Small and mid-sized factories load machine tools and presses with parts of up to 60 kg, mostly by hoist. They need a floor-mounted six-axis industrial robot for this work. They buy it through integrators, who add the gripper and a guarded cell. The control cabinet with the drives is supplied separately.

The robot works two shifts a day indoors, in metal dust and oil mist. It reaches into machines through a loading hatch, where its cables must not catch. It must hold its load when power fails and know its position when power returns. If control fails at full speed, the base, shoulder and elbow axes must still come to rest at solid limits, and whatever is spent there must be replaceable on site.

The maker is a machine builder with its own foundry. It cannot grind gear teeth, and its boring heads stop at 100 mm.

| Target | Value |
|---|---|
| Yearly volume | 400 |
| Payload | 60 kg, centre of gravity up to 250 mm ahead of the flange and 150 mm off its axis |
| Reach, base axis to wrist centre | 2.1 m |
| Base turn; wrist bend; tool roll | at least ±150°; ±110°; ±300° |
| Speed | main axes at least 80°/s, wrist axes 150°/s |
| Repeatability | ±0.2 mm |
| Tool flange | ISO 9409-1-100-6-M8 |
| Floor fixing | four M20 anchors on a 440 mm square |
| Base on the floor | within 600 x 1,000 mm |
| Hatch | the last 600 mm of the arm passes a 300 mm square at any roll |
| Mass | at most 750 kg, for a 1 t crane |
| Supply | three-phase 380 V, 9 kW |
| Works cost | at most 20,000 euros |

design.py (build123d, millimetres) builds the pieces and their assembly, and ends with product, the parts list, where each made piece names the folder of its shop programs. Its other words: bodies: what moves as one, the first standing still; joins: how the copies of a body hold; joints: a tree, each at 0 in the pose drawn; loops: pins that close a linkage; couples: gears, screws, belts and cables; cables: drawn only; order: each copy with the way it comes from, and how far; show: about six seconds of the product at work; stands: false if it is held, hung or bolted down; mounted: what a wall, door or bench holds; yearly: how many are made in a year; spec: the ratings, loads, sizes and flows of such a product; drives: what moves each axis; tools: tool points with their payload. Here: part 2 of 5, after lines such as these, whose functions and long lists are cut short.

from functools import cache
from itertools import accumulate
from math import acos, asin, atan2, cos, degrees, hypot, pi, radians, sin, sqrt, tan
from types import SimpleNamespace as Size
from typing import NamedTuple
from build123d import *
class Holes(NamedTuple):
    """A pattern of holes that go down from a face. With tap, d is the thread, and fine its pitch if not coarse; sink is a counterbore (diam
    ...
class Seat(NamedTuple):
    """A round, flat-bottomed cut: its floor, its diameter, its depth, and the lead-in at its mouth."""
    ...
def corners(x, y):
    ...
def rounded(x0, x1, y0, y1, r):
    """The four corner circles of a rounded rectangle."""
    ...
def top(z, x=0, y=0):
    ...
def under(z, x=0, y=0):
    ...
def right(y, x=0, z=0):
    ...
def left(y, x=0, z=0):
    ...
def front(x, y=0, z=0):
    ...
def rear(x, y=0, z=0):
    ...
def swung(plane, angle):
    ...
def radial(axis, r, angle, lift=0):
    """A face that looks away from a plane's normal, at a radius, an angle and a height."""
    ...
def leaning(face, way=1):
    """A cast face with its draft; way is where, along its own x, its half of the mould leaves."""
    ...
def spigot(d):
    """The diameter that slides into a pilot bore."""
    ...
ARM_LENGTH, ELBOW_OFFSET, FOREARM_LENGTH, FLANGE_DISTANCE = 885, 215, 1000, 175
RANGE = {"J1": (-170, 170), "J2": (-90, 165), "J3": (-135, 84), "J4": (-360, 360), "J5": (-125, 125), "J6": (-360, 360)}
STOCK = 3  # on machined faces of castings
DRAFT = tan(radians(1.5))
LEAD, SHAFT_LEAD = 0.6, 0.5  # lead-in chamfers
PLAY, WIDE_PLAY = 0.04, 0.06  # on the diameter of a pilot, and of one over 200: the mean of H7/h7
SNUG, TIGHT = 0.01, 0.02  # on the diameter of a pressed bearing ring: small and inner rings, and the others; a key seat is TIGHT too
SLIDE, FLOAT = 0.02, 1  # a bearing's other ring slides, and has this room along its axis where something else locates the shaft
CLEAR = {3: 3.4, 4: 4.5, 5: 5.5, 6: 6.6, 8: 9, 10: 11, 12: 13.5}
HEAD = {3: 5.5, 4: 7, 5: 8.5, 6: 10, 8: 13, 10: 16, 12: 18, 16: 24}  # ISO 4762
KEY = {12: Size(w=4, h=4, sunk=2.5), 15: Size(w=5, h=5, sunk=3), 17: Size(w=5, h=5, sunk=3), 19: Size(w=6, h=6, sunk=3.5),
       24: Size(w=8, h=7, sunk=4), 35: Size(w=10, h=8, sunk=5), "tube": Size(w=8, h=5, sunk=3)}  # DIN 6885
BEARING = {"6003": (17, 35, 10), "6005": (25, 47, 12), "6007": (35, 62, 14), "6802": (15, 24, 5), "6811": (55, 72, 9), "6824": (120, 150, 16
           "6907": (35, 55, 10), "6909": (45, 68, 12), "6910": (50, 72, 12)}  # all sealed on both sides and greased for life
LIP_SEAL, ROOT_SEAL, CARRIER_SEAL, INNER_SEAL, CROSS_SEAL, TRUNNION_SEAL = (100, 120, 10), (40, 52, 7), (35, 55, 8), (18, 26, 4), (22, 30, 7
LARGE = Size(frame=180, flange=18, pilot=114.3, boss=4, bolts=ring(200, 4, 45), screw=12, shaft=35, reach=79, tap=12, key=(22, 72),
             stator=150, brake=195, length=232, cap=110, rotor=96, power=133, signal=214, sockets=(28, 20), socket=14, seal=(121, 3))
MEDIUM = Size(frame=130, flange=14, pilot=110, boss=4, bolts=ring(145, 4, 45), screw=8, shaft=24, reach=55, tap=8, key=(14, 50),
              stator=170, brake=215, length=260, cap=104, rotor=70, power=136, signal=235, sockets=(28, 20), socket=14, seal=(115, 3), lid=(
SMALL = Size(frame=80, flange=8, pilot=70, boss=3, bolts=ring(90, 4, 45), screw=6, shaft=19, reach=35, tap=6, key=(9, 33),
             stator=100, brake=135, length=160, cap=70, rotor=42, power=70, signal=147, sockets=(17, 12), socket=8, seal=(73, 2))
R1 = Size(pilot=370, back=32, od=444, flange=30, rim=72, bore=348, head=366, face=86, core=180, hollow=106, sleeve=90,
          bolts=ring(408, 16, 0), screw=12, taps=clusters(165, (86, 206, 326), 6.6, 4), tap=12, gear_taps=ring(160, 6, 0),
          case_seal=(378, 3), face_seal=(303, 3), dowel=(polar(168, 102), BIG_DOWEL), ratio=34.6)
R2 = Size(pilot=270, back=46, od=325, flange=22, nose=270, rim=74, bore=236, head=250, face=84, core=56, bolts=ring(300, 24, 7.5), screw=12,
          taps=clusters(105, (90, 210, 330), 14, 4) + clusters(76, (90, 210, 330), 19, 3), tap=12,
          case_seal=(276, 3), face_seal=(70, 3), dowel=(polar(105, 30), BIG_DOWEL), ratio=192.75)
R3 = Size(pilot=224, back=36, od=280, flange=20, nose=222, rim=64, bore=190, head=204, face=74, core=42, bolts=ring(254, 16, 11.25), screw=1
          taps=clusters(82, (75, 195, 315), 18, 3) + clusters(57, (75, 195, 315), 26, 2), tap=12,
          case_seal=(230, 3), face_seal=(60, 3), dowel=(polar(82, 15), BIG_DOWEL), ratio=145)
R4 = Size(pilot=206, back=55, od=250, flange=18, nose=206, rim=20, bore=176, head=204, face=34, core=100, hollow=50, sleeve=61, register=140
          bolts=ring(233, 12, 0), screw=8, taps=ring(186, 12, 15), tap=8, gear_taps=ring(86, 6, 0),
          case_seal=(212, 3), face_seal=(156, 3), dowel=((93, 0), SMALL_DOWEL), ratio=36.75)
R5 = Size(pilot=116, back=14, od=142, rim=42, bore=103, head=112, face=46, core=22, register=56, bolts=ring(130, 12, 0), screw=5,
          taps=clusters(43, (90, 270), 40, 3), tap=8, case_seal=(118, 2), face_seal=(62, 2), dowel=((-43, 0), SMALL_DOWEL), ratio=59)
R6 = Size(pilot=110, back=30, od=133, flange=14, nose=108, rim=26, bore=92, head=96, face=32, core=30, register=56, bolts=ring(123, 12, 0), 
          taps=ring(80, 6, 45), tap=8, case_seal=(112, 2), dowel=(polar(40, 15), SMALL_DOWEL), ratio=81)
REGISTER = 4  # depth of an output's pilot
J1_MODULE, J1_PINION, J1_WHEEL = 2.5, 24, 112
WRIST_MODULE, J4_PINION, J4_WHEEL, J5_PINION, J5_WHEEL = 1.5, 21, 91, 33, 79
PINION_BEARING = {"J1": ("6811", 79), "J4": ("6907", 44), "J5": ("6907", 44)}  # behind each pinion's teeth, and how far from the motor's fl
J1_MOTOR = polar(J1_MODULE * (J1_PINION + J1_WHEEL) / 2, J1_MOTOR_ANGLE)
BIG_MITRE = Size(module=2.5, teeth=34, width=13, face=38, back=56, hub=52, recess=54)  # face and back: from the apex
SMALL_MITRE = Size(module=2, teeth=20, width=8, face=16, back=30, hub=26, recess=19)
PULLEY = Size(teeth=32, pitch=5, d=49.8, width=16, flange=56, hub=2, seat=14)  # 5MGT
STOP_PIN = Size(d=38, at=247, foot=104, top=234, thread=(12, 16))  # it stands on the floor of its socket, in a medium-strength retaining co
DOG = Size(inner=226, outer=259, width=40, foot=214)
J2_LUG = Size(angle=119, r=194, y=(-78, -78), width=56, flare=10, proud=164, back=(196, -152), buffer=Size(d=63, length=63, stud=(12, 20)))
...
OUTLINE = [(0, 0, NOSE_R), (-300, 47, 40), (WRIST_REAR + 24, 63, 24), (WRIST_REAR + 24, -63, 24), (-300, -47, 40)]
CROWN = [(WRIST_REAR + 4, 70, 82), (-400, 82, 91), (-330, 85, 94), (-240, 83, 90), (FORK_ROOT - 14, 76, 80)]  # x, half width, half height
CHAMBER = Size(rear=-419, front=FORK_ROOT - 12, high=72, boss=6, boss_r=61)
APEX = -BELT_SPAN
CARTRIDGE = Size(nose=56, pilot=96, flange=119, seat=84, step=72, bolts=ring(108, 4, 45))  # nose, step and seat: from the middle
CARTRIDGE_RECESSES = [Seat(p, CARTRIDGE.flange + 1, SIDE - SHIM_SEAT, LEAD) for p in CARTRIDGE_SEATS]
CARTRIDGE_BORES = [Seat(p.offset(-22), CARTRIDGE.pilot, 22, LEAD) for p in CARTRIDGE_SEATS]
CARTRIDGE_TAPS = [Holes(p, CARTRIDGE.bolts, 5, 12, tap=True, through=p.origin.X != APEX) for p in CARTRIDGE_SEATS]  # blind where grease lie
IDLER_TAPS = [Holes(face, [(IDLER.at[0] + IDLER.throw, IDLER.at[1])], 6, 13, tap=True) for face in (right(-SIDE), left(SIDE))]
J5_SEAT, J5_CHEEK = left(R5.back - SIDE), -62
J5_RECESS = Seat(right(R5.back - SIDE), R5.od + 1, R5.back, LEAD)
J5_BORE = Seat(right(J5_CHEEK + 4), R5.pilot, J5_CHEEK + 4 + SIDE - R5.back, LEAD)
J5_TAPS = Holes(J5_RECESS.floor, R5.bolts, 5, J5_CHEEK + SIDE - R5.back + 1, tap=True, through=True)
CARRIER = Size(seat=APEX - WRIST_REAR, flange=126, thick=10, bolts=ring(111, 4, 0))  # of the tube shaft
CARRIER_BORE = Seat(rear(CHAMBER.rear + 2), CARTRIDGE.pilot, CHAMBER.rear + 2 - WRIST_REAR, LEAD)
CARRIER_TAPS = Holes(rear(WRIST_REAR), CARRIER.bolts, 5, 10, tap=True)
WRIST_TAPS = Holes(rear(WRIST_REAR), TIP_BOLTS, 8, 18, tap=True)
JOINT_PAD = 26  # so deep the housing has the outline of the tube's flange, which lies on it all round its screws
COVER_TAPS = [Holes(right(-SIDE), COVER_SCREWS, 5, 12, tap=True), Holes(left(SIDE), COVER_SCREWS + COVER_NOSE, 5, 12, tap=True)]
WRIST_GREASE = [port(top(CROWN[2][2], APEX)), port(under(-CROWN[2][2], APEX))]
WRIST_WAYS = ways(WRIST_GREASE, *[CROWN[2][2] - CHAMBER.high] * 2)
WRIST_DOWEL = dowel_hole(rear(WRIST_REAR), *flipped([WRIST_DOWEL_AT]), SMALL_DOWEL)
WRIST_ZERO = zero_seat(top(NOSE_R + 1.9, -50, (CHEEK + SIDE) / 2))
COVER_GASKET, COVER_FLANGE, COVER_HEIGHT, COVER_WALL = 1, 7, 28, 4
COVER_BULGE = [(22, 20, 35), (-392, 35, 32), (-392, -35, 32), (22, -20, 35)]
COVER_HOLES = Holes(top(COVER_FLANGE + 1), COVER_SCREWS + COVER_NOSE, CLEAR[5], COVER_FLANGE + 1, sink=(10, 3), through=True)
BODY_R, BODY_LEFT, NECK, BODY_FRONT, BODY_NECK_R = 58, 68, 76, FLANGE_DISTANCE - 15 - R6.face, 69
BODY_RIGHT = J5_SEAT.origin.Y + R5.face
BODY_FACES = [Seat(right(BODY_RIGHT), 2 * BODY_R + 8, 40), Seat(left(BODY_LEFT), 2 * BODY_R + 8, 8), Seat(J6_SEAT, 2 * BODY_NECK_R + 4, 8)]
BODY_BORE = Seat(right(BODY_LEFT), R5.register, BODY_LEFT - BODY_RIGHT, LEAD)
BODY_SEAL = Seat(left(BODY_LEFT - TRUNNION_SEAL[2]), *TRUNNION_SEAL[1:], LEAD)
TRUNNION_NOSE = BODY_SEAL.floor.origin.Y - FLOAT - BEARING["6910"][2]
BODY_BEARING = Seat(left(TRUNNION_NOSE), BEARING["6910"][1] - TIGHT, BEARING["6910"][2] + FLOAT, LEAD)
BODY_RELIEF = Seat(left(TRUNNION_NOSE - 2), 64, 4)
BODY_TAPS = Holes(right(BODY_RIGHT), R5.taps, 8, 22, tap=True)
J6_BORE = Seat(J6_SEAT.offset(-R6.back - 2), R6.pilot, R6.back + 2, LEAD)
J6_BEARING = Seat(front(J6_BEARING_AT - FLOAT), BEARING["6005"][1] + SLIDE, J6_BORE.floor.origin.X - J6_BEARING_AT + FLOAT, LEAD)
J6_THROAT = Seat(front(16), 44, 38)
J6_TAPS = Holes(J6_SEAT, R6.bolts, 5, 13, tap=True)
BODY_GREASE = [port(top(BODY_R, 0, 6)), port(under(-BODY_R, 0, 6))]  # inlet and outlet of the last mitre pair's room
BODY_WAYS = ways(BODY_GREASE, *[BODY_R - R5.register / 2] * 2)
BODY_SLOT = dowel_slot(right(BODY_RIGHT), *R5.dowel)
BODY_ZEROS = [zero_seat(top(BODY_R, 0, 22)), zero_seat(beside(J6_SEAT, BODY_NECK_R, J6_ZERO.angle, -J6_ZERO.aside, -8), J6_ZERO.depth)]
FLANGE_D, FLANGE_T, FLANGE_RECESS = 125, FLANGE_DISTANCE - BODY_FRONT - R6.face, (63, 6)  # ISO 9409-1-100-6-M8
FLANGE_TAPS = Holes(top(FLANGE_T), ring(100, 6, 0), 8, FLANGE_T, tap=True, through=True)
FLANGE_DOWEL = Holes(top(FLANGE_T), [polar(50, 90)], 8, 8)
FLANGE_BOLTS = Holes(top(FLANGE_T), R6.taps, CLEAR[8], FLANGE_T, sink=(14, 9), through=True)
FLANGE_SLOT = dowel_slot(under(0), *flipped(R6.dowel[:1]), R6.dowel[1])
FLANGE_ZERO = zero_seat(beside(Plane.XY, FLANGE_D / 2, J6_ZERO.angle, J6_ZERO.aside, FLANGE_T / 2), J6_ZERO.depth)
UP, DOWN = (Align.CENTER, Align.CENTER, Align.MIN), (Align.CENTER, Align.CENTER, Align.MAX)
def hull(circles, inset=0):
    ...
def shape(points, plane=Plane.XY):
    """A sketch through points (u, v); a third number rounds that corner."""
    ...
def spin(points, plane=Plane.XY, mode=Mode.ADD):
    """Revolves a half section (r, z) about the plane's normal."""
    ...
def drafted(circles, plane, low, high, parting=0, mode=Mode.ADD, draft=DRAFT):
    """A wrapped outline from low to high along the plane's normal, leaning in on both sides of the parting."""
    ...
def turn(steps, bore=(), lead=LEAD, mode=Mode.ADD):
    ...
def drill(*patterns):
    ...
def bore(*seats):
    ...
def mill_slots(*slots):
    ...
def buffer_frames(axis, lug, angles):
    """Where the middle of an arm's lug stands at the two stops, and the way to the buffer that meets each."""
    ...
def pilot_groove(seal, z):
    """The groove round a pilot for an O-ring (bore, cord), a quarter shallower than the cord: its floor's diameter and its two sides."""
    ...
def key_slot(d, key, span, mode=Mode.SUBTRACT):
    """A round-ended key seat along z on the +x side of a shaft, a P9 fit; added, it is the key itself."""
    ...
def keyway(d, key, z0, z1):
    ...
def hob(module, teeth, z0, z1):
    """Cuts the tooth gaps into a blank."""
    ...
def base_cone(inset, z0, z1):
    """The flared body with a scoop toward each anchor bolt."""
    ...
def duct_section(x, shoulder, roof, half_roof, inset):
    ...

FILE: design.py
@cache
def base_skin():
    with BuildPart() as skin:
        loft([duct_section(*row, 0) for row in DUCT], ruled=True)
        spin([(0, DOG_FLOOR), (DOG_WAY / 2, DOG_FLOOR, 5), (DOG_WAY / 2 + 2, 240), (0, 240)], mode=Mode.SUBTRACT)
        drafted(PIN_POCKET, Plane.XY, BASE_HEIGHT + STOCK, 240, BASE_HEIGHT + STOCK, Mode.SUBTRACT, -DRAFT)
        spin([(0, BASE_HEIGHT), (CONE_TOP - 3, BASE_HEIGHT), (CONE_TOP - 1, 240), (0, 240)], mode=Mode.SUBTRACT)
        with BuildPart() as cone:
            with Locations((0, 0, PAD_HEIGHT)):
                Box(FOOT + 40, FOOT + 40, FOOT_TOP - PAD_HEIGHT, align=UP)
            add(base_cone(0, FOOT_TOP - 6, BASE_HEIGHT + STOCK))
            fillet(cone.edges(Select.NEW), 8)
            drafted(rounded(-FOOT / 2, FOOT / 2, -FOOT / 2, FOOT / 2, FOOT_R), Plane.XY, PAD_HEIGHT - 1, BASE_HEIGHT + 10, PAD_HEIGHT - 1, Mode.INTERSECT)
        for x, y in corners(FOOT / 2 - PAD / 2 - 1, FOOT / 2 - PAD / 2 - 1):
            drafted(rounded(x - PAD / 2, x + PAD / 2, y - PAD / 2, y + PAD / 2, FOOT_R - 1), Plane.XY, -STOCK, PAD_HEIGHT, PAD_HEIGHT)
        spin([(0, DECK_TOP + STOCK), (R1.pilot / 2 - STOCK - 2, DECK_TOP + STOCK, 6), (R1.pilot / 2 - STOCK, 170), (0, 170)], mode=Mode.SUBTRACT)
    return skin.part


@cache
def base_room():
    """The cable room under the deck and in the duct"""
    with BuildPart() as room:
        loft([duct_section(x - 10 * (x == DUCT_END), *row, DUCT_WALL) for x, *row in DUCT], ruled=True)
        spin([(0, DECK), (CONE_TOP - 8, DECK), (CONE_TOP + 10, BASE_HEIGHT - 6, 8), (DOG_WAY / 2 + DUCT_WALL, BASE_HEIGHT + 10, 8), (DOG_WAY / 2 + DUCT_WALL, 240), (0, 240)], mode=Mode.SUBTRACT)
        extrude(top(BASE_HEIGHT - DUCT_WALL) * hull(PIN_POCKET, -DUCT_WALL - 2), 100, mode=Mode.SUBTRACT)
        with BuildSketch(DUCT_TAPS.face.offset(12)):
            Rectangle(BOX_W + 40, BOX_H + 60)
            add(box_opening(3.5, plate_bosses=False), mode=Mode.SUBTRACT)
        extrude(amount=-40, mode=Mode.SUBTRACT)
        with BuildSketch(BULKHEAD):
            Circle(2 * DUCT_HALF)
            Circle(BIG_GROMMET.d / 2, mode=Mode.SUBTRACT)
        extrude(amount=-BULKHEAD_WALL, mode=Mode.SUBTRACT)
        spin([(0, -18), (8, -18, 3), (11, -2), (0, -2)], BULKHEAD.shift_origin(BULKHEAD.from_local_coords(BASE_EARTH.spots[0])), Mode.SUBTRACT)
        add(base_cone(BASE_WALL, FOOT_TOP - 3, DECK - 1))
        spin([(0, -10), (FLOOR_HOLE / 2, -10), (FLOOR_HOLE / 2, DECK + 1, 8), (GUARD_D / 2 - STOCK, DECK + 1), (GUARD_D / 2 - STOCK, DECK_TOP + 8), (0, DECK_TOP + 8)])
        spin([(0, -10), (PIN_BOSS - 4, -10, 8), (PIN_BOSS, PIN_SOCKET.depth), (0, PIN_SOCKET.depth)], PIN_SOCKET.floor, Mode.SUBTRACT)
        spin([(GUARD_D / 2 - STOCK, DECK_BOSS), (GUARD_FLANGE / 2, DECK_BOSS, 3), (GUARD_FLANGE / 2 + 9, DECK + 3), (GUARD_D / 2 - STOCK, DECK + 3)], mode=Mode.SUBTRACT)
    return room.part


def make_base():
    with BuildPart() as base:
        add(base_skin())
        add(base_room(), mode=Mode.SUBTRACT)
        split(bisect_by=Plane.XY)
        split(bisect_by=LOCATING_EDGE, keep=Keep.BOTTOM)
        bore(BASE_FACE, BASE_BORE, GUARD_FACE, GUARD_SEAT, PIN_FACE, PIN_SOCKET, *ANCHOR_FACES)
        drill(BASE_TAPS, GUARD_TAPS, ANCHORS, BASE_DOWELS, BASE_TOOLING, DUCT_TAPS, BULKHEAD_TAPS, BASE_EARTH)
        drill(*BASE_GREASE, *BASE_WAYS, BASE_ZERO)
    return base.part


BOX_OUTLINE = rounded(-BOX_W / 2, BOX_W / 2, -BOX_H / 2, BOX_H / 2, BOX_R)


def box_opening(inset, plate_bosses=True):
    """The opening of the connector box, round its screw bosses; the base's mouth has only the four of the box's bolts."""
    with BuildSketch() as opening:
        add(hull(BOX_OUTLINE, BOX_WALL + 2 + inset))
        if plate_bosses:
            with Locations(*BOX_TAPS.spots):
                Circle(7.5 + inset, mode=Mode.SUBTRACT)
        with Locations(*[(x * 1.06, y * 1.1) for x, y in BOX_BOLTS.spots]):
            Circle(23 + inset, mode=Mode.SUBTRACT)
    return opening.sketch.face()


def box_skin():
    with BuildPart() as skin:
        drafted(BOX_OUTLINE, Plane.XY, -STOCK, BOX_DEPTH + STOCK, -STOCK, draft=DRAFT * 0.75)
    return skin.part


def box_room():
    with BuildPart() as room:
        loft([top(-STOCK - 2) * box_opening(-1), top(BOX_DEPTH + STOCK + 2) * box_opening(1.5)], ruled=True)
    return room.part


def make_connector_box():
    with BuildPart() as box:
        add(box_skin())
        add(box_room(), mode=Mode.SUBTRACT)
        split(bisect_by=Plane.XY)
        split(bisect_by=top(BOX_DEPTH), keep=Keep.BOTTOM)
        drill(BOX_BOLTS, BOX_TAPS)
    return box.part


# ---------------------------------------------------------------- turret
MOTOR_PAD_OUTLINE = rounded(J1_MOTOR[0] - 92, J1_MOTOR[0] + 92, J1_MOTOR[1] - 92, J1_MOTOR[1] + 92, 14)
CLAMP_LUG = rounded(-80, -38, 48, 106, 8)
TURRET_SIDE = right(TURRET_PARTING)
TURRET_STOPS = buffer_frames(J2_AXIS, J2_LUG, [-a for a in RANGE["J2"]])


def turret_lugs():
    """The two lugs that the J2 buffers meet, each with a sloping back, which leaves room over the turret's screws."""
    r, near = J2_LUG.buffer.d / 2 + 1.5, J2_LUG.width / 2 + J2_LUG.buffer.length
    with BuildPart() as lugs:
        for (frame, s), y in zip(TURRET_STOPS, J2_LUG.y):
            side = [(0, -TURRET_LUG.root), (TURRET_LUG.length, -TURRET_LUG.root), (TURRET_LUG.length, -DRUM_RIGHT), (TURRET_LUG.tip, r - y, 8), (0, r - y)]
            extrude(shape([(s * (near + v), *more) for v, *more in side], Plane(frame.from_local_coords((J2_LUG.r, 0)), frame.y_dir, frame.x_dir)), r, both=True)
        with Locations(*[s.floor for s in TURRET_SEATS]):
            Cylinder(HEAD[12], 150, align=UP, mode=Mode.SUBTRACT)
    return lugs.part


def lift_bosses(depth):
    with BuildPart() as bosses:
        for h in LIFT_TAPS:
            drafted(rounded(-LIFT_SIZE / 2, LIFT_SIZE / 2, -LIFT_SIZE / 2, LIFT_SIZE / 2, 10), h.face, -depth, STOCK, -70)
    return bosses.part


@cache
def turret_skin():
    low, across = DISC_UNDER - STOCK, lambda y: TURRET_PARTING - y
    with BuildPart() as skin:
        drafted(COLUMN, TURRET_SIDE, across(DRUM_LEFT), across(DRUM_RIGHT), draft=DRAFT * 0.9)
        fillet(skin.faces().sort_by(Axis.Y)[-1].edges(), 14)
        spin([(0, low - 30), (DISC_R, low - 30), (DISC_R, DISC_TOP, DISC_EDGE), (HUB_FOOT, DISC_TOP, HUB_BLEND), (HUB_R, HUB_TOP, HUB_BLEND), (0, HUB_TOP)])
        fillet(skin.edges(Select.NEW), 12)
        split(bisect_by=top(low))
        extrude(shape(FIN, front(FIN_X - 7)), 14)
        extrude(shape(HEEL, front(HEEL_X)), FIN_X - HEEL_X)
        spin([(0, low), (NECK_R, low), (NECK_R, COLLAR - 4, 4), (COLLAR_R, COLLAR, 5), (COLLAR_R, PAD_UNDER + 2), (0, PAD_UNDER + 2)], top(0, *J1_MOTOR))
        for outline in (MOTOR_PAD_OUTLINE, CLAMP_LUG):
            extrude(top(PAD_UNDER) * hull(outline), MOTOR_PAD + STOCK - PAD_UNDER)
        extrude(top(low) * hull(rounded(DOG.inner - 36, DOG.outer + 3, -DOG.width / 2 - 6, DOG.width / 2 + 6, 8)), 30)
        extrude(top(DOG.foot) * hull(rounded(DOG.inner, DOG.outer, -DOG.width / 2, DOG.width / 2, 3)), low - DOG.foot)
        spin([(0, -20), (15, -20), (12, 0, 2), (0, 0)], J1_OUTLET)
        rebate = shape([(DRUM_RIM - 0.5, 1 - DRUM_RIGHT), (DRUM_RIM, -DRUM_RIGHT - RIM_WIDTH), (DRUM_R + 4, -DRUM_RIGHT - RIM_WIDTH), (DRUM_R + 4, 1 - DRUM_RIGHT)], Plane.XZ)
        revolve(swung(J2_AXIS, -24) * rebate, Axis(J2_AXIS.origin, J2_AXIS.z_dir), 214, mode=Mode.SUBTRACT)
        extrude(J2_AXIS.offset(-DRUM_RIGHT) * hull(rounded(-ZERO_BOSS.width / 2, ZERO_BOSS.width / 2, DRUM_RIM - 8, ZERO_BOSS.height, 3)), -ZERO_BOSS.length)
        add(turret_lugs())
        add(lift_bosses(70))
        pad, parting = HOLDER_PAD, -TURRET_PARTING
        outline = rounded(DRUM_R - 14, pad.r + DRAFT * (TURRET_PARTING - pad.y), pad.along - pad.length / 2, pad.along + pad.length / 2, 3)
        drafted(outline, swung(J2_AXIS, pad.angle), parting - pad.past, -pad.end, parting)
    return skin.part


@cache
def turret_rooms():
    """The gear room, the reducer's room, the motor's cup and the pocket in the column."""
    with BuildPart() as gear:
        spin([(0, 220), (GEAR_ROOM / 2, 220), (GEAR_ROOM / 2, GEAR_ROOF, 3), (CENTRE_HOLE / 2, GEAR_ROOF), (CENTRE_HOLE / 2, HUB_TOP + 8), (0, HUB_TOP + 8)])
        land, low, high = J1_SUPPORT.d / 2 - STOCK, J1_SUPPORT.floor.origin.Z + 1, J1_SUPPORT.floor.origin.Z + J1_SUPPORT.depth
        spin([(0, PINION_FLOOR), (PINION_ROOM / 2 - 2, PINION_FLOOR, 2), (PINION_ROOM / 2 - 2, low - 4), (land, low), (land, high - 12), (PINION_ROOM / 2, high + 2),
              (PINION_ROOM / 2, COLLAR + 10), (LARGE.pilot / 2 - STOCK, COLLAR + 24),
              (LARGE.pilot / 2 - STOCK, MOTOR_PAD + 20), (0, MOTOR_PAD + 20)], top(0, *J1_MOTOR))
        mouth = GEAR_ROOM / 2 - 2 * BAY_EDGE
        section = shape([(mouth, BAY_FLOOR), (BAY_R, BAY_FLOOR), (BAY_R, GEAR_ROOF - 1), (mouth, GEAR_ROOF - 1)], Plane.XZ)
        for start, arc in BAYS:
            with BuildPart() as bay:
                revolve(Rot(0, 0, start) * section, Axis.Z, arc)
                fillet(bay.edges(), BAY_EDGE)
        add(lift_bosses(LIFT_ROOT), mode=Mode.SUBTRACT)
    with BuildPart() as shoulder:
        floor, seat, throat = -J2_BORE.floor.origin.Y + STOCK, -J2_MOTOR_SEAT.origin.Y - STOCK, LARGE.pilot / 2 - STOCK
        spin([(0, 70), (R2.pilot / 2 - STOCK, 70), (R2.pilot / 2 - STOCK, floor, 3), (throat, floor), (throat, seat),
              (DRUM_R - DRUM_WALL - 3, seat, 12), (DRUM_R - DRUM_WALL, -DRUM_LEFT - 20), (0, -DRUM_LEFT - 20)], J2_AXIS)
    with BuildPart() as pocket:
        extrude(shape(COLUMN_HOLLOW, right(POCKET_FLOOR)), POCKET_FLOOR - DRUM_RIGHT - 26)
        extrude(right(POCKET_FLOOR - 20) * hull(COLUMN_POCKET), POCKET_FLOOR + 50)
        add(turret_lugs(), mode=Mode.SUBTRACT)
    return gear.part, shoulder.part, pocket.part


def make_turret():
    with BuildPart() as turret:
        add(turret_skin())
        add(turret_rooms(), mode=Mode.SUBTRACT)
        for outline in (MOTOR_PAD_OUTLINE, CLAMP_LUG):
            extrude(top(MOTOR_PAD) * hull(outline, -2), 6, mode=Mode.SUBTRACT)
        bore(TURRET_UNDERSIDE, TURRET_REGISTER, TURRET_BEARING, TURRET_RELIEF, TURRET_SEAL, J1_PILOT, J1_SUPPORT, *TURRET_SEATS)
        bore(J2_RECESS, J2_BORE, J2_MOTOR_FACE, J2_PILOT, *LIFT_FACES)
        mill_slots(TURRET_SLOT)
        drill(TURRET_BOLTS, J1_MOTOR_TAPS, BRACKET_TAPS, J2_TAPS, J2_MOTOR_TAPS, *LIFT_TAPS, HOLDER_TAPS)
        drill(*TURRET_GREASE, *TURRET_WAYS, *TURRET_ZEROS)
    return turret.part


# ---------------------------------------------------------------- lower arm
def beam_section(z, half, outer, inner, wall=0):
    half, outer, inner = half - wall, outer + wall, min(inner - wall, DISH_FLOOR - 2) if wall else inner
    lean, (r0, r1) = half * DRAFT, (r - wall * 0.8 for r in BEAM_EDGES)
    return shape([(0, outer), (half, outer + lean, r0), (half, inner - lean, r1), (0, inner), (-half, inner - lean, r1), (-half, outer + lean, r0)], top(z))


def beyond_bow():
    """All that lies outside the arm's bowed outer face."""
    sections = []
    for x in (-160, 0, 160):
        with BuildSketch(front(x, DRAFT * abs(x))) as sketch:
            with BuildLine():
                bow = Spline(*[(y, z) for z, y in BOW])
                Polyline(bow @ 1, (-400, BOW[-1][0]), (-400, BOW[0][0]), bow @ 0)
            make_face()
        sections.append(sketch.sketch.face())
    return Solid.make_loft([s.outer_wire() for s in sections], ruled=True)


def lug_side(hub, lug):
    """A stop lug seen along its buffers, (radius, -y): it stands on the hub's whole length and runs on into the beam."""
    r, root = lug.buffer.d / 2, hub.r - 24
    near, far, tip = -max(lug.y) - r, -min(lug.y) + r, lug.r + r + 0.5
    inner, outer = (r - 5, r) if lug is J3_LUG else (3, 3)  # the J3 lug runs into a round notch of the elbow
    return [(root, -hub.inner), (lug.proud, -hub.inner), (lug.proud, near, inner), (tip, near, outer), (tip, far, 20), (lug.back[0], -lug.back[1]), (root, -lug.back[1])]


def port_bends(r):
    for face, angle in zip(ARM_PORTS, PORT_ANGLES):
        start = face.offset(-PORT_BEND.flange)
        revolve(start * Face(Wire.make_circle(r)), Axis(start.from_local_coords((-PORT_BEND.r, 0)), start.y_dir), angle)

@cache
def arm_skin():
    with BuildPart() as skin:
        for z, hub, reducer, lug in HUBS:
            inner = -hub.inner - STOCK
            spin([(0, inner), (hub.r, inner), (hub.r, inner + HUB_NECK, 30), (hub.rim, 185, 200), (hub.rim - 3, 300), (0, 300)], right(0, 0, z))
        loft([beam_section(*row) for row in BEAM])
        fillet(skin.edges(Select.NEW), 36)
        add(beyond_bow(), mode=Mode.SUBTRACT)
        for z, hub, reducer, lug in HUBS:
            frame = swung(right(0, 0, z), lug.angle)
            half = lug.width / 2
            foot = sqrt(hub.r ** 2 - half ** 2) + lug.flare
            extrude(shape(lug_side(hub, lug), Plane(frame.origin, frame.x_dir, -frame.y_dir)), half, both=True)
            extrude(shape([(foot, -half), (foot, half), (foot - 18, half + 18), (foot - 18, -half - 18)], frame.offset(-hub.inner)), HUB_NECK + 12)
        for z, y in ARM_BOSSES:
            reach, r = (ARM_BOSS.length - ARM_BOSS.width) / 2, ARM_BOSS.width / 2
            drafted([(reach, 0, r + 3), (-reach, 0, r + 3)], right(y, 0, z), -8, ARM_BOSS.height, -8, draft=0.15)
        for face in ARM_PORTS:
            drafted(oval(GROMMET, PORT_RIM), face, -PORT_BEND.flange, 0, -PORT_BEND.flange)
        port_bends(GROMMET.d / 2 + PORT_BEND.wall)
    return skin.part


def dish(hub):
    x, z, r = hub.tip
    return [(0, 0, hub.dish), (x, z, r), (-x, z, r)] if z > 0 else [(0, 0, hub.dish), (-x, z, r), (x, z, r)]


@cache
def arm_rooms():
    """The two dishes with the hollow between them, and the rooms for the reducers."""
    with BuildPart() as hollow:
        for z, hub, reducer, lug in HUBS:
            with BuildPart() as pocket:
                drafted(dish(hub), right(0, 0, z), -DISH_FLOOR, 310, 190, draft=0)
                fillet(pocket.faces().sort_by(Axis.Y)[-1].edges(), 8)
                spin([(0, -WELL_FLOOR), (hub.well, -WELL_FLOOR, 3), (hub.well, 1 - DISH_FLOOR), (0, 1 - DISH_FLOOR)], right(0, 0, z))
        loft([beam_section(*row, BEAM_WALL) for row in [(132, 104, -238, -122), *BEAM[2:-2], (762, 88, -238, -135)]])
        r, floor = GROMMET.d / 2, -PORT_BEND.flange
        port_bends(r)
        for face in ARM_PORTS:
            spin([(0, floor), (r, floor), (r, -1), (r + 3, 2), (0, 2)], face)
    with BuildPart() as cups:
        for z, hub, reducer, lug in HUBS:
            spin([(0, 0), (reducer.nose / 2, 0), (reducer.nose / 2, -HUB_FACE - REGISTER - STOCK, 3), (reducer.head / 2 - STOCK, -HUB_FACE - REGISTER - STOCK), (0, -HUB_FACE - STOCK)], right(0, 0, z))
    return hollow.part, cups.part


def make_lower_arm():
    with BuildPart() as arm:
        add(arm_skin())
        add(arm_rooms(), mode=Mode.SUBTRACT)
        bore(*HUB_FACES, *HUB_BORES, *HUB_REGISTERS)
        mill_slots(*HUB_SLOTS)
        drill(*HUB_BOLTS, *ARM_BOSS_TAPS, *ARM_PORT_TAPS, J2_BUFFER_TAP, ARM_EARTH)
        drill(*ARM_GREASE, *ARM_WAYS, *ARM_ZEROS)
    return arm.part


# ---------------------------------------------------------------- elbow
ELBOW_STOPS = buffer_frames(right(0), J3_LUG, RANGE["J3"])
J3_SEAT_GAP = J3_LUG.width / 2 + J3_LUG.buffer.length
J3_BUFFER_TAPS = [Holes(leaning(Plane(frame.from_local_coords((J3_LUG.r, s * J3_SEAT_GAP, -y)), frame.z_dir, frame.y_dir * -s)), [(0, 0)], J3_LUG.buffer.stud[0], J3_LUG.buffer.stud[1] + 3, tap=True)
                  for (frame, s), y in zip(ELBOW_STOPS, J3_LUG.y)]


def elbow_gusset():
    (frame, _), seat, r = ELBOW_STOPS[0], J3_BUFFER_TAPS[0].face, J3_LUG.buffer.d / 2 + 2
    toe, tip, heel = (right(0).to_local_coords(frame.from_local_coords((u, v - J3_SEAT_GAP))) for u, v in ((ELBOW_R - 14, 70), (J3_LUG.r + r, -2), (J3_LUG.r + r, -14)))
    outline = [(toe.X, toe.Y), (ELBOW_LUG.end, ELBOW_R - 26), (ELBOW_LUG.end, ELBOW_LUG.top - 3), (heel.X, ELBOW_LUG.top - 3), (tip.X, tip.Y)]
    web = J3_LUG.y[0] - ELBOW_LUG.web
    with BuildPart() as gusset:
        drafted([(x, z, 3) for x, z in outline], right(0), -ELBOW_LUG.root, r - J3_LUG.y[0])
        extrude(shape([(web, 0, 10), (2 * r, 0), (2 * r, 100), (web, 100)], Plane(seat.origin, seat.x_dir, -seat.y_dir)), 100, both=True, mode=Mode.SUBTRACT)
    return gusset.part


@cache
def elbow_skin():
    barrel = front(0, 0, ELBOW_OFFSET)
    with BuildPart() as skin:
        near, rim = -ELBOW_RIGHT, -ELBOW_RIGHT - RIM_WIDTH
        spin([(0, near), (ELBOW_R - 2.4, near), (ELBOW_R - 2, rim), (ELBOW_R + 0.4, rim), (ELBOW_R + 1.4, 0), (ELBOW_R - 4, -ELBOW_LEFT), (0, -ELBOW_LEFT)], right(0))
        with BuildSketch(front(-200)):
            with BuildLine():
                slant = ThreePointArc(*ELBOW_CUT)
                Polyline(slant @ 1, (200, ELBOW_CUT[-1][1]), (200, ELBOW_CUT[0][1]), slant @ 0)
            make_face()
        extrude(amount=400, dir=(1, 0, 0), mode=Mode.SUBTRACT)
        with BuildPart() as head:
            spin([(0, CASE_REAR + 8), (96, CASE_REAR + 8), (BARREL_R, BARREL_REAR, 50), (BARREL_R, BARREL_FRONT + STOCK, 16), (0, BARREL_FRONT + STOCK)], barrel)
            extrude(barrel.offset(CASE_REAR - STOCK) * hull(CASE), 80)
            with BuildPart() as swell:
                extrude(barrel.offset(BARREL_REAR) * hull([(0, -SWELL.at, SWELL.r), (SWELL.at, -SWELL.at, SWELL.r - 2), (SWELL.at, 0, SWELL.r - 2)]), SWELL.front - BARREL_REAR)
                fillet(swell.faces().filter_by(Axis.X).edges(), SWELL.edge)
            for y, z in HOOD_EARS:
                extrude(barrel.offset(CASE_REAR - STOCK) * hull([(y, z, 9), (y * 0.8, z * 0.8, 14)]), 30)
            spin([(0, 0), (FILLER_R - 2, 0, 4), (FILLER_R + 2, -60), (0, -60)], FILLER)
            drafted(SIDE_PAD, right(-60), 0, -60 - SIDE_PAD_Y)
            for x in TOP_RIBS:
                drafted(rounded(x - TOP_RIB.width / 2, x + TOP_RIB.width / 2, ELBOW_OFFSET + 90, TOP_RIB.top, 4), right(0), -TOP_RIB.half, TOP_RIB.half)
            add(elbow_gusset())
            seat, r = J3_BUFFER_TAPS[1].face, J3_LUG.buffer.d / 2 + 2
            extrude(seat * hull([(0, 0, r), (-30, 0, r + 1)]), -30)
            for y, start in zip(J3_LUG.y, (NOTCH.lug, 0)):
                end = J3_LUG.y[1] - y
                extrude(seat.offset(start) * hull([(end, 0, NOTCH.r), (100, 0, NOTCH.r + 4), (100, 12, NOTCH.r + 4), (end, 12, NOTCH.r)]), 130, mode=Mode.SUBTRACT)
            spin([(0, near), *HUB_CLEARANCE, (0, HUB_CLEARANCE[-1][1])], right(0), Mode.SUBTRACT)
        for angle in CLAMP_PADS.angles:
            half = TWIN_CLAMP.width / 2 + 4
            drafted(rounded(ELBOW_R - 10, CLAMP_PADS.r + DRAFT * CLAMP_PADS.y, -half, half, 2), swung(right(0), angle), -CLAMP_PADS.end, 0)
    return skin.part


@cache
def elbow_rooms():
    """The wrist gear case, and the J3 reducer's room with the motor's cup"""
    barrel = front(0, 0, ELBOW_OFFSET)
    with BuildPart() as gears:
        floor = J4_BORE.floor.origin.X
        spin([(0, CASE_REAR + CASE_WALL + 2), (80, CASE_REAR + CASE_WALL + 2), (GEAR_HOLLOW, BARREL_REAR + 4, 24), (GEAR_HOLLOW, floor - 4, 8), (R4.pilot / 2 - STOCK, floor + STOCK), (0, floor + STOCK)], barrel)
        split(bisect_by=radial(barrel, NOTCH.flat, NOTCH.angle), keep=Keep.BOTTOM)
        spin([(0, floor - 2), (R4.pilot / 2 - STOCK, floor - 2), (R4.pilot / 2 - STOCK, BARREL_FRONT + 20), (0, BARREL_FRONT + 20)], barrel)
        extrude(barrel.offset(CASE_REAR + CASE_WALL) * hull([*GEAR_CASE, GEAR_CASE[1]]), floor - CASE_REAR - CASE_WALL)
        spin([(0, -140), (ELBOW_R, -140), (ELBOW_R, 26), (ELBOW_R + 19, 42), (ELBOW_R + 19, 140), (0, 140)], right(0), Mode.SUBTRACT)
        for y in WRIST_MOTORS[:2]:
            with Locations(front(CASE_REAR, y, ELBOW_OFFSET)):
                Cylinder(SUPPORT_BOSS.r, SUPPORT_BOSS.end - CASE_REAR, align=UP, mode=Mode.SUBTRACT)
    with BuildPart() as drum:
        floor, seat = -J3_BORE.floor.origin.Y + STOCK, -J3_MOTOR_SEAT.origin.Y - STOCK
        spin([(0, 80), (R3.pilot / 2 - STOCK, 80), (R3.pilot / 2 - STOCK, floor), (98, floor), (90, -24, 8), (MEDIUM.pilot / 2 - STOCK, -26), (MEDIUM.pilot / 2 - STOCK, seat),
              (100, seat, 4), (110, -30, 6), (ELBOW_CUP - 2, -26, 8), (ELBOW_CUP, -ELBOW_LEFT - 20), (0, -ELBOW_LEFT - 20)], right(0))
    return gears.part, drum.part


MOTOR_FACE = rounded(-158, 158, -120, -PAD_FOOT, 10)


def make_elbow():
    with BuildPart() as elbow:
        add(elbow_skin())
        add(elbow_rooms(), mode=Mode.SUBTRACT)
        extrude(WRIST_MOTOR_SEAT * hull(MOTOR_FACE), 8, mode=Mode.SUBTRACT)
        bore(J3_RECESS, J3_BORE, J3_MOTOR_FACE, J3_PILOT, J4_FACE, J4_BORE, *WRIST_PILOTS, *WRIST_SUPPORTS)
        drill(J3_TAPS, J3_MOTOR_TAPS, J4_TAPS, WRIST_MOTOR_TAPS, HOOD_TAPS, SIDE_TAPS, TOP_TAPS, *J3_BUFFER_TAPS, *J3_CLAMP_TAPS)
        drill(*ELBOW_GREASE, *ELBOW_WAYS, *ELBOW_ZEROS)
    return elbow.part


def hood_body(wall):
    """The hood, or with a wall its room: a tapered cup with a rounded back."""
    rows = [(-STOCK - 2 * bool(wall), 0, 0), (HOOD_DEPTH - HOOD_END, 4, 0)]
    rows += [(HOOD_DEPTH - HOOD_END + (HOOD_END - wall) * sin(radians(a)), 4 + a / 30, (HOOD_END - wall - 6) * (1 - cos(radians(a)))) for a in (15, 30, 45, 60, 75, 88)]
    sections = [top(z) * hull(rounded(side - CASE_HALF, CASE_HALF - side, side - CASE_TOP, HOOD_FOOT - foot, 30 - wall))
                for z, side, foot in ((z, lean + wall + curl, lean + wall + curl * 0.3) for z, lean, curl in rows)]
    with BuildPart() as body:
        loft(sections[:2], ruled=True)
        loft(sections[1:])
    return body.part


@cache
def hood_skin():
    with BuildPart() as hood:
        add(hood_body(0))
        for y, z in HOOD_HOLES.spots:
            drafted([(y, z, 9), (y * 0.8, z * 0.8, 14)], Plane.XY, -STOCK, HOOD_EAR, -STOCK)
        drafted(oval(GROMMET, PORT_RIM + 2), HOOD_PORT, -28, STOCK, -28, draft=0.08)
    return hood.part


HOOD_RELIEF = rounded(-158, 158, -PAD_FOOT - 2, 80, 4)


def make_hood():
    with BuildPart() as hood:
        add(hood_skin())
        add(hood_body(HOOD_WALL), mode=Mode.SUBTRACT)
        split(bisect_by=Plane.XY)
        extrude(hull(HOOD_RELIEF), STOCK + 1, mode=Mode.SUBTRACT)
        bore(HOOD_PORT_FACE, HOOD_PORT_BORE)
        drill(HOOD_HOLES, HOOD_PORT_TAPS, HOOD_CLIP_TAP)
    return hood.part


# ---------------------------------------------------------------- forearm tube
@cache
def tube_skin():
    with BuildPart() as skin:
        spin([(0, -REGISTER - STOCK), (R4.register / 2 + STOCK, -REGISTER - STOCK), (R4.register / 2 + STOCK, -STOCK), (ROOT_R, -STOCK, 2), (ROOT_R, ROOT_T + STOCK, 2),
              (TUBE_R, ROOT_T + STOCK), (TUBE_R - 1, 120, 400), (TUBE_TIP, TUBE_LENGTH - 5), (0, TUBE_LENGTH - 5)])
        extrude(top(TUBE_LENGTH - TIP_T - STOCK) * hull(TIP_FLANGE), TIP_T + 2 * STOCK)
    return skin.part


@cache
def tube_room():
    with BuildPart() as room:
        (rear_face, front_face), hole = TUBE_WEB, TUBE_WEB_HOLE / 2
        spin([(0, -30), (TUBE_MOUTH / 2, -30), (TUBE_MOUTH / 2, rear_face), (hole, rear_face), (hole, front_face), (TUBE_R - TUBE_WALL, front_face, 10), (TUBE_TIP - TUBE_WALL, TUBE_LENGTH - 34, 20),
              (TUBE_MOUTH / 2, TUBE_LENGTH - 16, 6), (TUBE_MOUTH / 2, TUBE_LENGTH + 30), (0, TUBE_LENGTH + 30)])
    return room.part


TUBE_SEAT = Seat(top(TUBE_LENGTH - 24), CARRIER.flange, 24, LEAD)
COLLARS = (TUBE_R + 2, TUBE_TIP + 2)  # radii to which the backs of the flanges are faced


def make_forearm_tube():
    with BuildPart() as tube:
        add(tube_skin())
        add(tube_room(), mode=Mode.SUBTRACT)
        r = (R4.register - PLAY) / 2
        spin([(0, -10), (0, -REGISTER + 0.5), (r - LEAD, -REGISTER + 0.5), (r, -REGISTER + 0.5 + LEAD), (r, 0), (130, 0), (130, -10)], mode=Mode.SUBTRACT)
        for r, z in zip(COLLARS, (ROOT_T, TUBE_LENGTH - TIP_T - 6)):
            spin([(r, z), (130, z), (130, z + 6), (r, z + 6)], mode=Mode.SUBTRACT)
        split(bisect_by=top(TUBE_LENGTH), keep=Keep.BOTTOM)
        bore(TUBE_SEAT, ROOT_SEAL_SEAT)
        mill_slots(*TUBE_SLOTS)
        drill(ROOT_HOLES, TIP_HOLES)
        drill(*TUBE_GREASE, *TUBE_WAYS, TUBE_ZERO)
    return tube.part


# ---------------------------------------------------------------- wrist housing, covers and body
@cache
def wrist_skin():
    with BuildPart() as skin:
        extrude(left(-SIDE - STOCK) * hull([(x - STOCK * (x < -400), z, r) for x, z, r in OUTLINE]), 2 * (SIDE + STOCK))
        extrude(front(WRIST_REAR - STOCK) * hull(TIP_FLANGE), JOINT_PAD + STOCK)
        loft([front(x) * hull(rounded(-w, w, -h, h, 0.7 * w)) for x, w, h in CROWN])
        gap = [(120, CHEEK - 22, 22), (FORK_ROOT + 22, CHEEK - 22, 22), (FORK_ROOT + 22, 22 - CHEEK, 22), (120, 22 - CHEEK, 22)]
        drafted(gap, Plane.XY, -110, 110, draft=-DRAFT * 0.75, mode=Mode.SUBTRACT)
        spin([(0, -CHEEK - 8), (NOSE_R - 1, -CHEEK - 8), (NOSE_R - 1, -CHEEK), (NOSE_R - 6, J5_CHEEK), (0, J5_CHEEK)], left(0))
    return skin.part


@cache
def wrist_room():
    """The mitre gears' chamber"""
    with BuildPart() as room:
        extrude(front(CHAMBER.rear) * hull(rounded(-CHEEK, CHEEK, -CHAMBER.high, CHAMBER.high, 36)), CHAMBER.front - CHAMBER.rear)
        fillet(room.faces().filter_by(Axis.X).edges(), 8)
        for plane in (right(-CHEEK, APEX), left(CHEEK, APEX)):
            spin([(0, -CHAMBER.boss), (CHAMBER.boss_r, -CHAMBER.boss), (CHAMBER.boss_r + 6, 1), (0, 1)], plane, Mode.SUBTRACT)
        for plane in (rear(CHAMBER.rear + 10), right(0, APEX), left(0, APEX)):
            with Locations(plane):
                Cylinder(CARTRIDGE.pilot / 2 - STOCK, 130 if plane.origin.X == APEX else 60, align=UP)
    return room.part


def make_wrist_housing():
    with BuildPart() as housing:
        add(wrist_skin())
        add(wrist_room(), mode=Mode.SUBTRACT)
        for face in (right(-SIDE), left(SIDE), rear(WRIST_REAR)):
            split(bisect_by=face, keep=Keep.BOTTOM)
        bore(*CARTRIDGE_RECESSES, *CARTRIDGE_BORES, J5_RECESS, J5_BORE, CARRIER_BORE)
        drill(*CARTRIDGE_TAPS, J5_TAPS, CARRIER_TAPS, WRIST_TAPS, *COVER_TAPS, *IDLER_TAPS, WRIST_DOWEL)
        drill(*WRIST_GREASE, *WRIST_WAYS, WRIST_ZERO)
    return housing.part


COVER_OUTLINE = [(x + 4 * (x < -400), z, r) for x, z, r in OUTLINE]


def cover_bulge(wall):
    """The raised middle of a wrist cover, or with a wall its room."""
    height = COVER_HEIGHT - wall
    rows = [(-STOCK - 1, -2), (height * 0.45, 1), (height * 0.8, 6), (height * 0.95, 11), (height, 17)] if wall else \
           [(COVER_FLANGE - 2, -2), (height * 0.55, 2), (height * 0.82, 6), (height * 0.96, 11), (height, 17)]
    return Solid.make_loft([(top(z) * hull([(x - inset * 1.2 * (x > 0), y, r) for x, y, r in COVER_BULGE], inset + wall * 1.3)).outer_wire() for z, inset in rows])


@cache
def cover_skin():
    with BuildPart() as cover:
        drafted(COVER_OUTLINE, Plane.XY, -STOCK, COVER_FLANGE, -STOCK, draft=2 * DRAFT)
        fillet(cover.faces().sort_by(Axis.Z)[-1].edges(), 2.5)
        add(cover_bulge(0))
    return cover.part


def make_wrist_cover():
    with BuildPart() as cover:
        add(cover_skin())
        add(cover_bulge(COVER_WALL), mode=Mode.SUBTRACT)
        split(bisect_by=Plane.XY)
        drill(COVER_HOLES)
    return cover.part


@cache
def body_skin():
    with BuildPart() as skin:
        spin([(0, 10), (BODY_R - 10, 10), (BODY_R - 2, NECK, 20), (BODY_NECK_R, NECK + 18, 8), (BODY_NECK_R, BODY_FRONT + STOCK), (0, BODY_FRONT + STOCK)], front(0))
        spin([(0, BODY_RIGHT - STOCK), (BODY_R, BODY_RIGHT - STOCK), (BODY_R, 30, 60), (BODY_R - 8, BODY_LEFT + STOCK), (0, BODY_LEFT + STOCK)], left(0))
    return skin.part


@cache
def body_room():
    """The second mitre pair's room"""
    with BuildPart() as room:
        with Locations(left(BODY_RIGHT - 20)):
            Cylinder(R5.register / 2 - STOCK, BODY_LEFT - BODY_RIGHT + 40, align=UP)
        spin([(0, 0), (J6_THROAT.d / 2 - STOCK, 0), (J6_THROAT.d / 2 - STOCK, J6_BORE.floor.origin.X + STOCK), (R6.pilot / 2 - STOCK, J6_BORE.floor.origin.X + STOCK),
              (R6.pilot / 2 - STOCK, BODY_FRONT + 30), (0, BODY_FRONT + 30)], front(0))
    return room.part


def make_wrist_body():
    with BuildPart() as body:
        add(body_skin())
        add(body_room(), mode=Mode.SUBTRACT)
        bore(*BODY_FACES, BODY_BORE, BODY_SEAL, BODY_BEARING, BODY_RELIEF, J6_BORE, J6_BEARING, J6_THROAT)
        mill_slots(BODY_SLOT)
        drill(BODY_TAPS, J6_TAPS)
        drill(*BODY_GREASE, *BODY_WAYS, *BODY_ZEROS)
    return body.part


# ---------------------------------------------------------------- turned pieces
# steps are (diameter, from, to) along the piece's z
GUARD = Size(steps=[(GUARD_D - PLAY, DECK_BOSS + 2, DECK_TOP), (GUARD_FLANGE, DECK_TOP, DECK_TOP + 8), (GUARD_D, DECK_TOP + 8, GUARD_TOP)], seal=((96, 2), DECK_TOP - 8),
             bore=[(GUARD_BORE, DECK_BOSS + 2, GUARD_TOP)], holes=Holes(under(DECK_TOP), GUARD_TAPS.spots, CLEAR[6], 8, through=True))


def tip_diameter(module, teeth):
    return module * (teeth + 2)


SLEEVE_TOP = BASE_HEIGHT + R1.sleeve
CENTRE_GEAR = Size(module=J1_MODULE, teeth=J1_WHEEL, span=(260, 284),
                   steps=[(196, SLEEVE_TOP - 3, 260), (tip_diameter(J1_MODULE, J1_WHEEL), 260, 284), (128, 284, GEAR_ROOF), (120 + TIGHT, GEAR_ROOF, 304)],
                   bore=[(R1.core, SLEEVE_TOP - 3, SLEEVE_TOP), (R1.hollow, SLEEVE_TOP, 304)],
                   holes=Holes(top(284), R1.gear_taps, CLEAR[8], 284 - SLEEVE_TOP, sink=(15, 9), through=True))
SLEEVE_END = BARREL_FRONT - R4.sleeve
J4_GEAR = Size(module=WRIST_MODULE, teeth=J4_WHEEL, span=(128, SLEEVE_END),
               steps=[(tip_diameter(WRIST_MODULE, J4_WHEEL), 128, SLEEVE_END), (112, SLEEVE_END, SLEEVE_END + 3)],
               bore=[(68 - SNUG, 128, 140), (60, 140, SLEEVE_END), (R4.core, SLEEVE_END, SLEEVE_END + 3)],
               holes=Holes(under(128), R4.gear_taps, CLEAR[5], SLEEVE_END - 128, sink=(10, 6), through=True))

J5_GEAR = Size(module=WRIST_MODULE, teeth=J5_WHEEL, span=(111, 123), shaft=35, key=KEY["tube"], keyway=(117, 140),
               steps=[(tip_diameter(WRIST_MODULE, J5_WHEEL), 111, 123), (51, 123, 128), (45 + SNUG, 128, 140)], bore=[(50, 111, 117), (35, 117, 140)])


def pinion_sizes(joint, module, teeth, motor, sleeve, neck, span, seat):
    """A pinion on a motor's shaft, from the motor's flange; the shaft's end bears on the bottom of the bore, and a bearing behind the teeth takes their load."""
    start, relief = motor.key[0] + 1, KEY[motor.shaft].w + 2
    run_out = motor.reach - relief / 2 - 0.5  # a cross hole in which the keyway ends
    name, at = PINION_BEARING[joint]
    d, _, width = BEARING[name]
    shoulder = (d + 5, at + width, at + width + 3)
    return Size(module=module, teeth=teeth, span=span, shaft=motor.shaft, key=KEY[motor.shaft], keyway=(start, run_out), seat=seat,
                steps=[(sleeve, start, at), (d + SNUG, at, at + width), shoulder, *[(neck, shoulder[2], span[0])] * bool(neck), (tip_diameter(module, teeth), *span)],
                bore=[(motor.shaft, start, motor.reach), (CLEAR[motor.tap], motor.reach, seat), (HEAD[motor.tap] + 2, seat, span[1])],
                holes=Holes(front(sleeve / 2, 0, run_out), [(0, 0)], relief, (sleeve - motor.shaft) / 2, through=True))


PINIONS = {"J1": pinion_sizes("J1", J1_MODULE, J1_PINION, LARGE, 52, 46, (109, 137), 124),
           "J4": pinion_sizes("J4", WRIST_MODULE, J4_PINION, SMALL, 33, 26, (75, 93), 85),
           "J5": pinion_sizes("J5", WRIST_MODULE, J5_PINION, SMALL, 33, 0, (57, 73), 60)}
PIN_BODY = Size(steps=[(spigot(STOP_PIN.d), STOP_PIN.foot, STOP_PIN.top)], tap=Holes(top(STOP_PIN.top), [(0, 0)], *STOP_PIN.thread, tap=True))

# the two long shafts are measured from the wrist centre, forward
# The tube shaft is located in the wrist alone: its keyed end slides in the J5 wheel, 2 short of its shoulder. The seals' lands are hardened and ground.
SHAFT_REAR, SHAFT_FRONT = J5_GEAR.span[0] - FOREARM_LENGTH, APEX - SMALL_MITRE.back - FLOAT
SHAFT_SHOULDER = J5_GEAR.keyway[1] + 2 - FOREARM_LENGTH
# The front 6802 locates the inner shaft both ways: its outer ring lies between the tube's shoulder and a snap ring, and the end screw
# clamps mitre gear, sleeve and inner ring against the shaft's shoulder. The rear one floats.
INNER_SLEEVE = (15 + 3 * SNUG, INNER_SEAL[0], 16)  # the inner seal runs on it
SLEEVE_AT = APEX - SMALL_MITRE.back - INNER_SLEEVE[2]
REAR_BEARING, FRONT_BEARING = SHAFT_REAR + BEARING["6802"][2], SLEEVE_AT - BEARING["6802"][2]  # their sides that face each other
SNAP_RING = Size(groove=24.8, slot=1.1, bore=21.3, thick=1)  # for a bore of 24
INNER_SEAL_FLOOR = SHAFT_FRONT - INNER_SEAL[2]
CARRIER_BACK = CARRIER.seat + CARRIER.thick
CIRCLIP = Size(groove=33, slot=1.6, d=43, thick=1.5)  # DIN 471, 35
WHEEL_CIRCLIP = J5_GEAR.keyway[0] - FLOAT - CIRCLIP.slot - FOREARM_LENGTH  # in a recess of the J5 wheel, it keeps the wheel and its 6909 in their seats
TUBE_SHAFT = Size(steps=[(35 - PLAY, SHAFT_REAR, SHAFT_SHOULDER), (ROOT_SEAL[0], SHAFT_SHOULDER, APEX - CARRIER_BACK), (35 + SNUG, APEX - CARRIER_BACK, SHAFT_FRONT)],
                  bore=[(24 + SLIDE, SHAFT_REAR, REAR_BEARING + FLOAT), (22, REAR_BEARING + FLOAT, FRONT_BEARING), (24 + SLIDE, FRONT_BEARING, INNER_SEAL_FLOOR),
                        (INNER_SEAL[1], INNER_SEAL_FLOOR, SHAFT_FRONT)], grooves=[APEX - BIG_MITRE.face, WHEEL_CIRCLIP], inner_grooves=[SLEEVE_AT],
                  keys=[(35, KEY["tube"], (SHAFT_REAR + 7, SHAFT_REAR + 23)), (35, KEY["tube"], (APEX - BIG_MITRE.back + 0.5, APEX - BIG_MITRE.face - 1.5))], taps=[])
# A curved-tooth coupling lets the inner shaft lie 0.3 off the J6 motor's axis; its sleeve and hub are measured from the motor's flange.
COUPLING = Size(sleeve=[(32, 6, 26), (48, 26, 52)], screw=(5, 6), teeth=24, root=33, tip=39, tooth=2.2, play=0.3, span=(37, 48), seat=44.5)
COUPLING_TAP = Holes(left(COUPLING.sleeve[0][0] / 2, 0, sum(SMALL.key) / 2), [(0, 0)], COUPLING.screw[0], (COUPLING.sleeve[0][0] - SMALL.shaft) / 2, tap=True, through=True)
INNER_REAR, INNER_FRONT = CASE_REAR + COUPLING.seat + 0.5 - FOREARM_LENGTH, APEX - SMALL_MITRE.face - 0.5
INNER_BAR = 18  # inside their chamfers its shoulders have the abutment of a 6802, 17 across
INNER_SHAFT = Size(steps=[(15 + SNUG, INNER_REAR, REAR_BEARING), (INNER_BAR, REAR_BEARING, FRONT_BEARING), (15 + SNUG, FRONT_BEARING, APEX - SMALL_MITRE.back - FLOAT),
                          (12, APEX - SMALL_MITRE.back - FLOAT, INNER_FRONT)], bore=[],
                   keys=[(15, KEY[15], (INNER_REAR + 1.5, INNER_REAR + 13.5)), (12, KEY[12], (INNER_FRONT - 12, INNER_FRONT - 2))],
                   taps=[Holes(under(INNER_REAR), [(0, 0)], 6, 16, tap=True), Holes(top(INNER_FRONT), [(0, 0)], 4, 11, tap=True)])
# the cross shafts and their cartridges are measured from the middle of the wrist, outward
PULLEY_END = SIDE + PULLEY.seat - 0.5
PULLEY_KEY = (17, KEY[17], (SIDE + 0.5, SIDE + 12.5))
J5_CROSS = Size(steps=[(17 + SNUG, BIG_MITRE.face + 0.5, PULLEY_END)], bore=[], keys=[(17, KEY[17], (BIG_MITRE.face + 3, BIG_MITRE.face + 15)), PULLEY_KEY],
                taps=[Holes(under(BIG_MITRE.face + 0.5), [(0, 0)], 6, 16, tap=True), Holes(top(PULLEY_END), [(0, 0)], 6, 16, tap=True)])
J6_CROSS = Size(steps=[(12, SMALL_MITRE.face + 0.5, SMALL_MITRE.back), (22, SMALL_MITRE.back, CARTRIDGE.nose), (17 + SNUG, CARTRIDGE.nose, PULLEY_END)], bore=[],
                keys=[(12, KEY[12], (SMALL_MITRE.face + 2.5, SMALL_MITRE.face + 12.5)), PULLEY_KEY],
                taps=[Holes(under(SMALL_MITRE.face + 0.5), [(0, 0)], 4, 11, tap=True), Holes(top(PULLEY_END), [(0, 0)], 6, 16, tap=True)])
PILOT_SEAL = (92, 2)
CROSS_SEAL_FLOOR, CARRIER_SEAL_FLOOR = 75, 80
END_PLAY = 0.2  # under the outer 6003, so that the clamped pair is not squeezed; the mitre gear's thrust seats the inner one
OUTER_SEAT_FLOOR = SIDE - BEARING["6003"][2] - END_PLAY
CARTRIDGE_BODY = Size(steps=[(50, CARTRIDGE.nose, CARTRIDGE.step), (CARTRIDGE.pilot - PLAY, CARTRIDGE.step, CARTRIDGE.seat), (CARTRIDGE.flange, CARTRIDGE.seat, SIDE)],
                      bore=[(35 + SLIDE, CARTRIDGE.nose, CARTRIDGE.nose + 10), (CROSS_SEAL[1], CARTRIDGE.nose + 10, CROSS_SEAL_FLOOR), (27, CROSS_SEAL_FLOOR, OUTER_SEAT_FLOOR), (35 + SLIDE, OUTER_SEAT_FLOOR, SIDE)],
                      holes=Holes(top(SIDE), CARTRIDGE.bolts, CLEAR[5], SIDE - CARTRIDGE.seat, through=True), seal=(PILOT_SEAL, CARTRIDGE.seat - 6))
# the trunnion is a cartridge with a longer nose, for the wrist body's bearing and seal
TRUNNION = Size(steps=[(BEARING["6910"][0] - SLIDE, TRUNNION_NOSE, BODY_SEAL.floor.origin.Y), (TRUNNION_SEAL[0], BODY_SEAL.floor.origin.Y, CARTRIDGE.step), *CARTRIDGE_BODY.steps[1:]],
                bore=[(35 + SLIDE, TRUNNION_NOSE, CARTRIDGE_BODY.bore[0][2]), *CARTRIDGE_BODY.bore[1:]], holes=CARTRIDGE_BODY.holes, seal=CARTRIDGE_BODY.seal)
CARRIER_BODY = Size(steps=[(78, BIG_MITRE.back, CARRIER.seat - 15), (CARTRIDGE.pilot - PLAY, CARRIER.seat - 15, CARRIER.seat), (CARRIER.flange - PLAY, CARRIER.seat, CARRIER_BACK)],
                    bore=[(62 + SLIDE, BIG_MITRE.back, BIG_MITRE.back + 14), (CARRIER_SEAL[1], BIG_MITRE.back + 14, CARRIER_SEAL_FLOOR), (51, CARRIER_SEAL_FLOOR, CARRIER_SEAL_FLOOR + 4),
                          (55, CARRIER_SEAL_FLOOR + 4, CARRIER_BACK - 14), (62 + SLIDE, CARRIER_BACK - 14, CARRIER_BACK)],
                    holes=Holes(top(CARRIER_BACK), CARRIER.bolts, CLEAR[5], CARRIER.thick, through=True), seal=(PILOT_SEAL, CARRIER.seat - 7))


def flanged(s):
    with BuildPart() as piece:
        turn(s.steps, s.bore)
        d, *sides = pilot_groove(*s.seal)
        turn([(d + 8, *sides)], [(d, *sides)], 0, Mode.SUBTRACT)
        drill(s.holes)
    return piece.part


def make_guard_tube():
    return flanged(GUARD)


def make_cartridge():
    return flanged(CARTRIDGE_BODY)


def make_trunnion():
    return flanged(TRUNNION)


def make_shaft_carrier():
    return flanged(CARRIER_BODY)


def spur_gear(s):
    with BuildPart() as gear:
        turn(s.steps, s.bore)
        if hasattr(s, "holes"):
            drill(s.holes)
        if hasattr(s, "key"):
            keyway(s.shaft, s.key, *s.keyway)
        hob(s.module, s.teeth, *s.span)
    return gear.part


def make_centre_gear():
    return spur_gear(CENTRE_GEAR)


def make_j4_wheel():
    return spur_gear(J4_GEAR)


def make_j5_wheel():
    return spur_gear(J5_GEAR)


def make_j1_pinion():
    return spur_gear(PINIONS["J1"])


def make_j4_pinion():
    return spur_gear(PINIONS["J4"])


def make_j5_pinion():
    return spur_gear(PINIONS["J5"])


def keyed_shaft(s):
    with BuildPart() as shaft:
        turn(s.steps, s.bore, SHAFT_LEAD)
        for z in getattr(s, "grooves", ()):
            turn([(CIRCLIP.d, z, z + CIRCLIP.slot)], [(CIRCLIP.groove, z, z + CIRCLIP.slot)], 0, Mode.SUBTRACT)
        for z in getattr(s, "inner_grooves", ()):
            turn([(SNAP_RING.groove, z, z + SNAP_RING.slot)], lead=0, mode=Mode.SUBTRACT)
        for seat in s.keys:
            key_slot(*seat)
        drill(*s.taps)
    return shaft.part


def make_tube_shaft():
    return keyed_shaft(TUBE_SHAFT)


def make_inner_shaft():
    return keyed_shaft(INNER_SHAFT)


def make_j5_cross_shaft():
    return keyed_shaft(J5_CROSS)


def make_j6_cross_shaft():
    return keyed_shaft(J6_CROSS)


TOOL_FLANGE = Size(steps=[(R6.register - PLAY, 0.5 - REGISTER, 0), (FLANGE_D, 0, FLANGE_T)], recess=Seat(top(FLANGE_T - FLANGE_RECESS[1]), *FLANGE_RECESS, 1))


def make_tool_flange():
    with BuildPart() as flange:
        turn(TOOL_FLANGE.steps, lead=1)
        bore(TOOL_FLANGE.recess)
        mill_slots(FLANGE_SLOT)
        drill(FLANGE_TAPS, FLANGE_DOWEL, FLANGE_BOLTS, FLANGE_ZERO)
    return flange.part


def make_stop_pin():
    with BuildPart() as pin:
        turn(PIN_BODY.steps, lead=1)
        drill(PIN_BODY.tap)
    return pin.part


# ---------------------------------------------------------------- flat pieces
SQUEEZE = 0.85  # a flat gasket as fitted
SOCKET_TAPS = Holes(top(PLATE), [(x + u, y + v) for x, y in SOCKETS for u, v in SOCKET_SCREWS], 4, PLATE, tap=True, through=True)
SPACER_TAPS = Holes(top(PLATE), [(BOARD_AT[0] + u, BOARD_AT[1] + v) for u, v in BOARD_HOLES], 3, PLATE, tap=True, through=True)
EARTH_TAP = Holes(top(PLATE), [EARTH_AT], 5, PLATE, tap=True, through=True)
PLATE_OUTLINE = [(x, y, r - 2) for x, y, r in BOX_OUTLINE]


def plate_sketch():
    with BuildSketch() as sketch:
        add(hull(PLATE_OUTLINE))
        with Locations(*BOX_TAPS.spots):
            Circle(CLEAR[5] / 2, mode=Mode.SUBTRACT)
        with Locations(*SOCKETS):
            RectangleRounded(*SOCKET_CUT, 3, mode=Mode.SUBTRACT)
    return sketch.sketch.face()


def make_connector_plate():
    with BuildPart() as plate:
        extrude(plate_sketch(), PLATE)
        drill(SOCKET_TAPS, SPACER_TAPS, EARTH_TAP)
    return plate.part


def box_gasket_sketch():
    with BuildSketch() as sketch:
        add(hull(PLATE_OUTLINE))
        add(box_opening(1.5), mode=Mode.SUBTRACT)
        for spots, d in ((BOX_TAPS.spots, CLEAR[5]), (BOX_BOLTS.spots, CLEAR[8])):
            with Locations(*spots):
                Circle(d / 2, mode=Mode.SUBTRACT)
    return sketch.sketch.face()


def make_box_gasket():
    with BuildPart() as gasket:
        extrude(box_gasket_sketch(), GASKET)
    return gasket.part


def cover_gasket_sketch():
    with BuildSketch() as sketch:
        add(hull(COVER_OUTLINE))
        add(hull(COVER_BULGE, 2), mode=Mode.SUBTRACT)
        with Locations(*COVER_HOLES.spots):
            Circle(CLEAR[5] / 2, mode=Mode.SUBTRACT)
    return sketch.sketch.face()


def make_cover_gasket():
    with BuildPart() as gasket:
        extrude(cover_gasket_sketch(), COVER_GASKET)
    return gasket.part
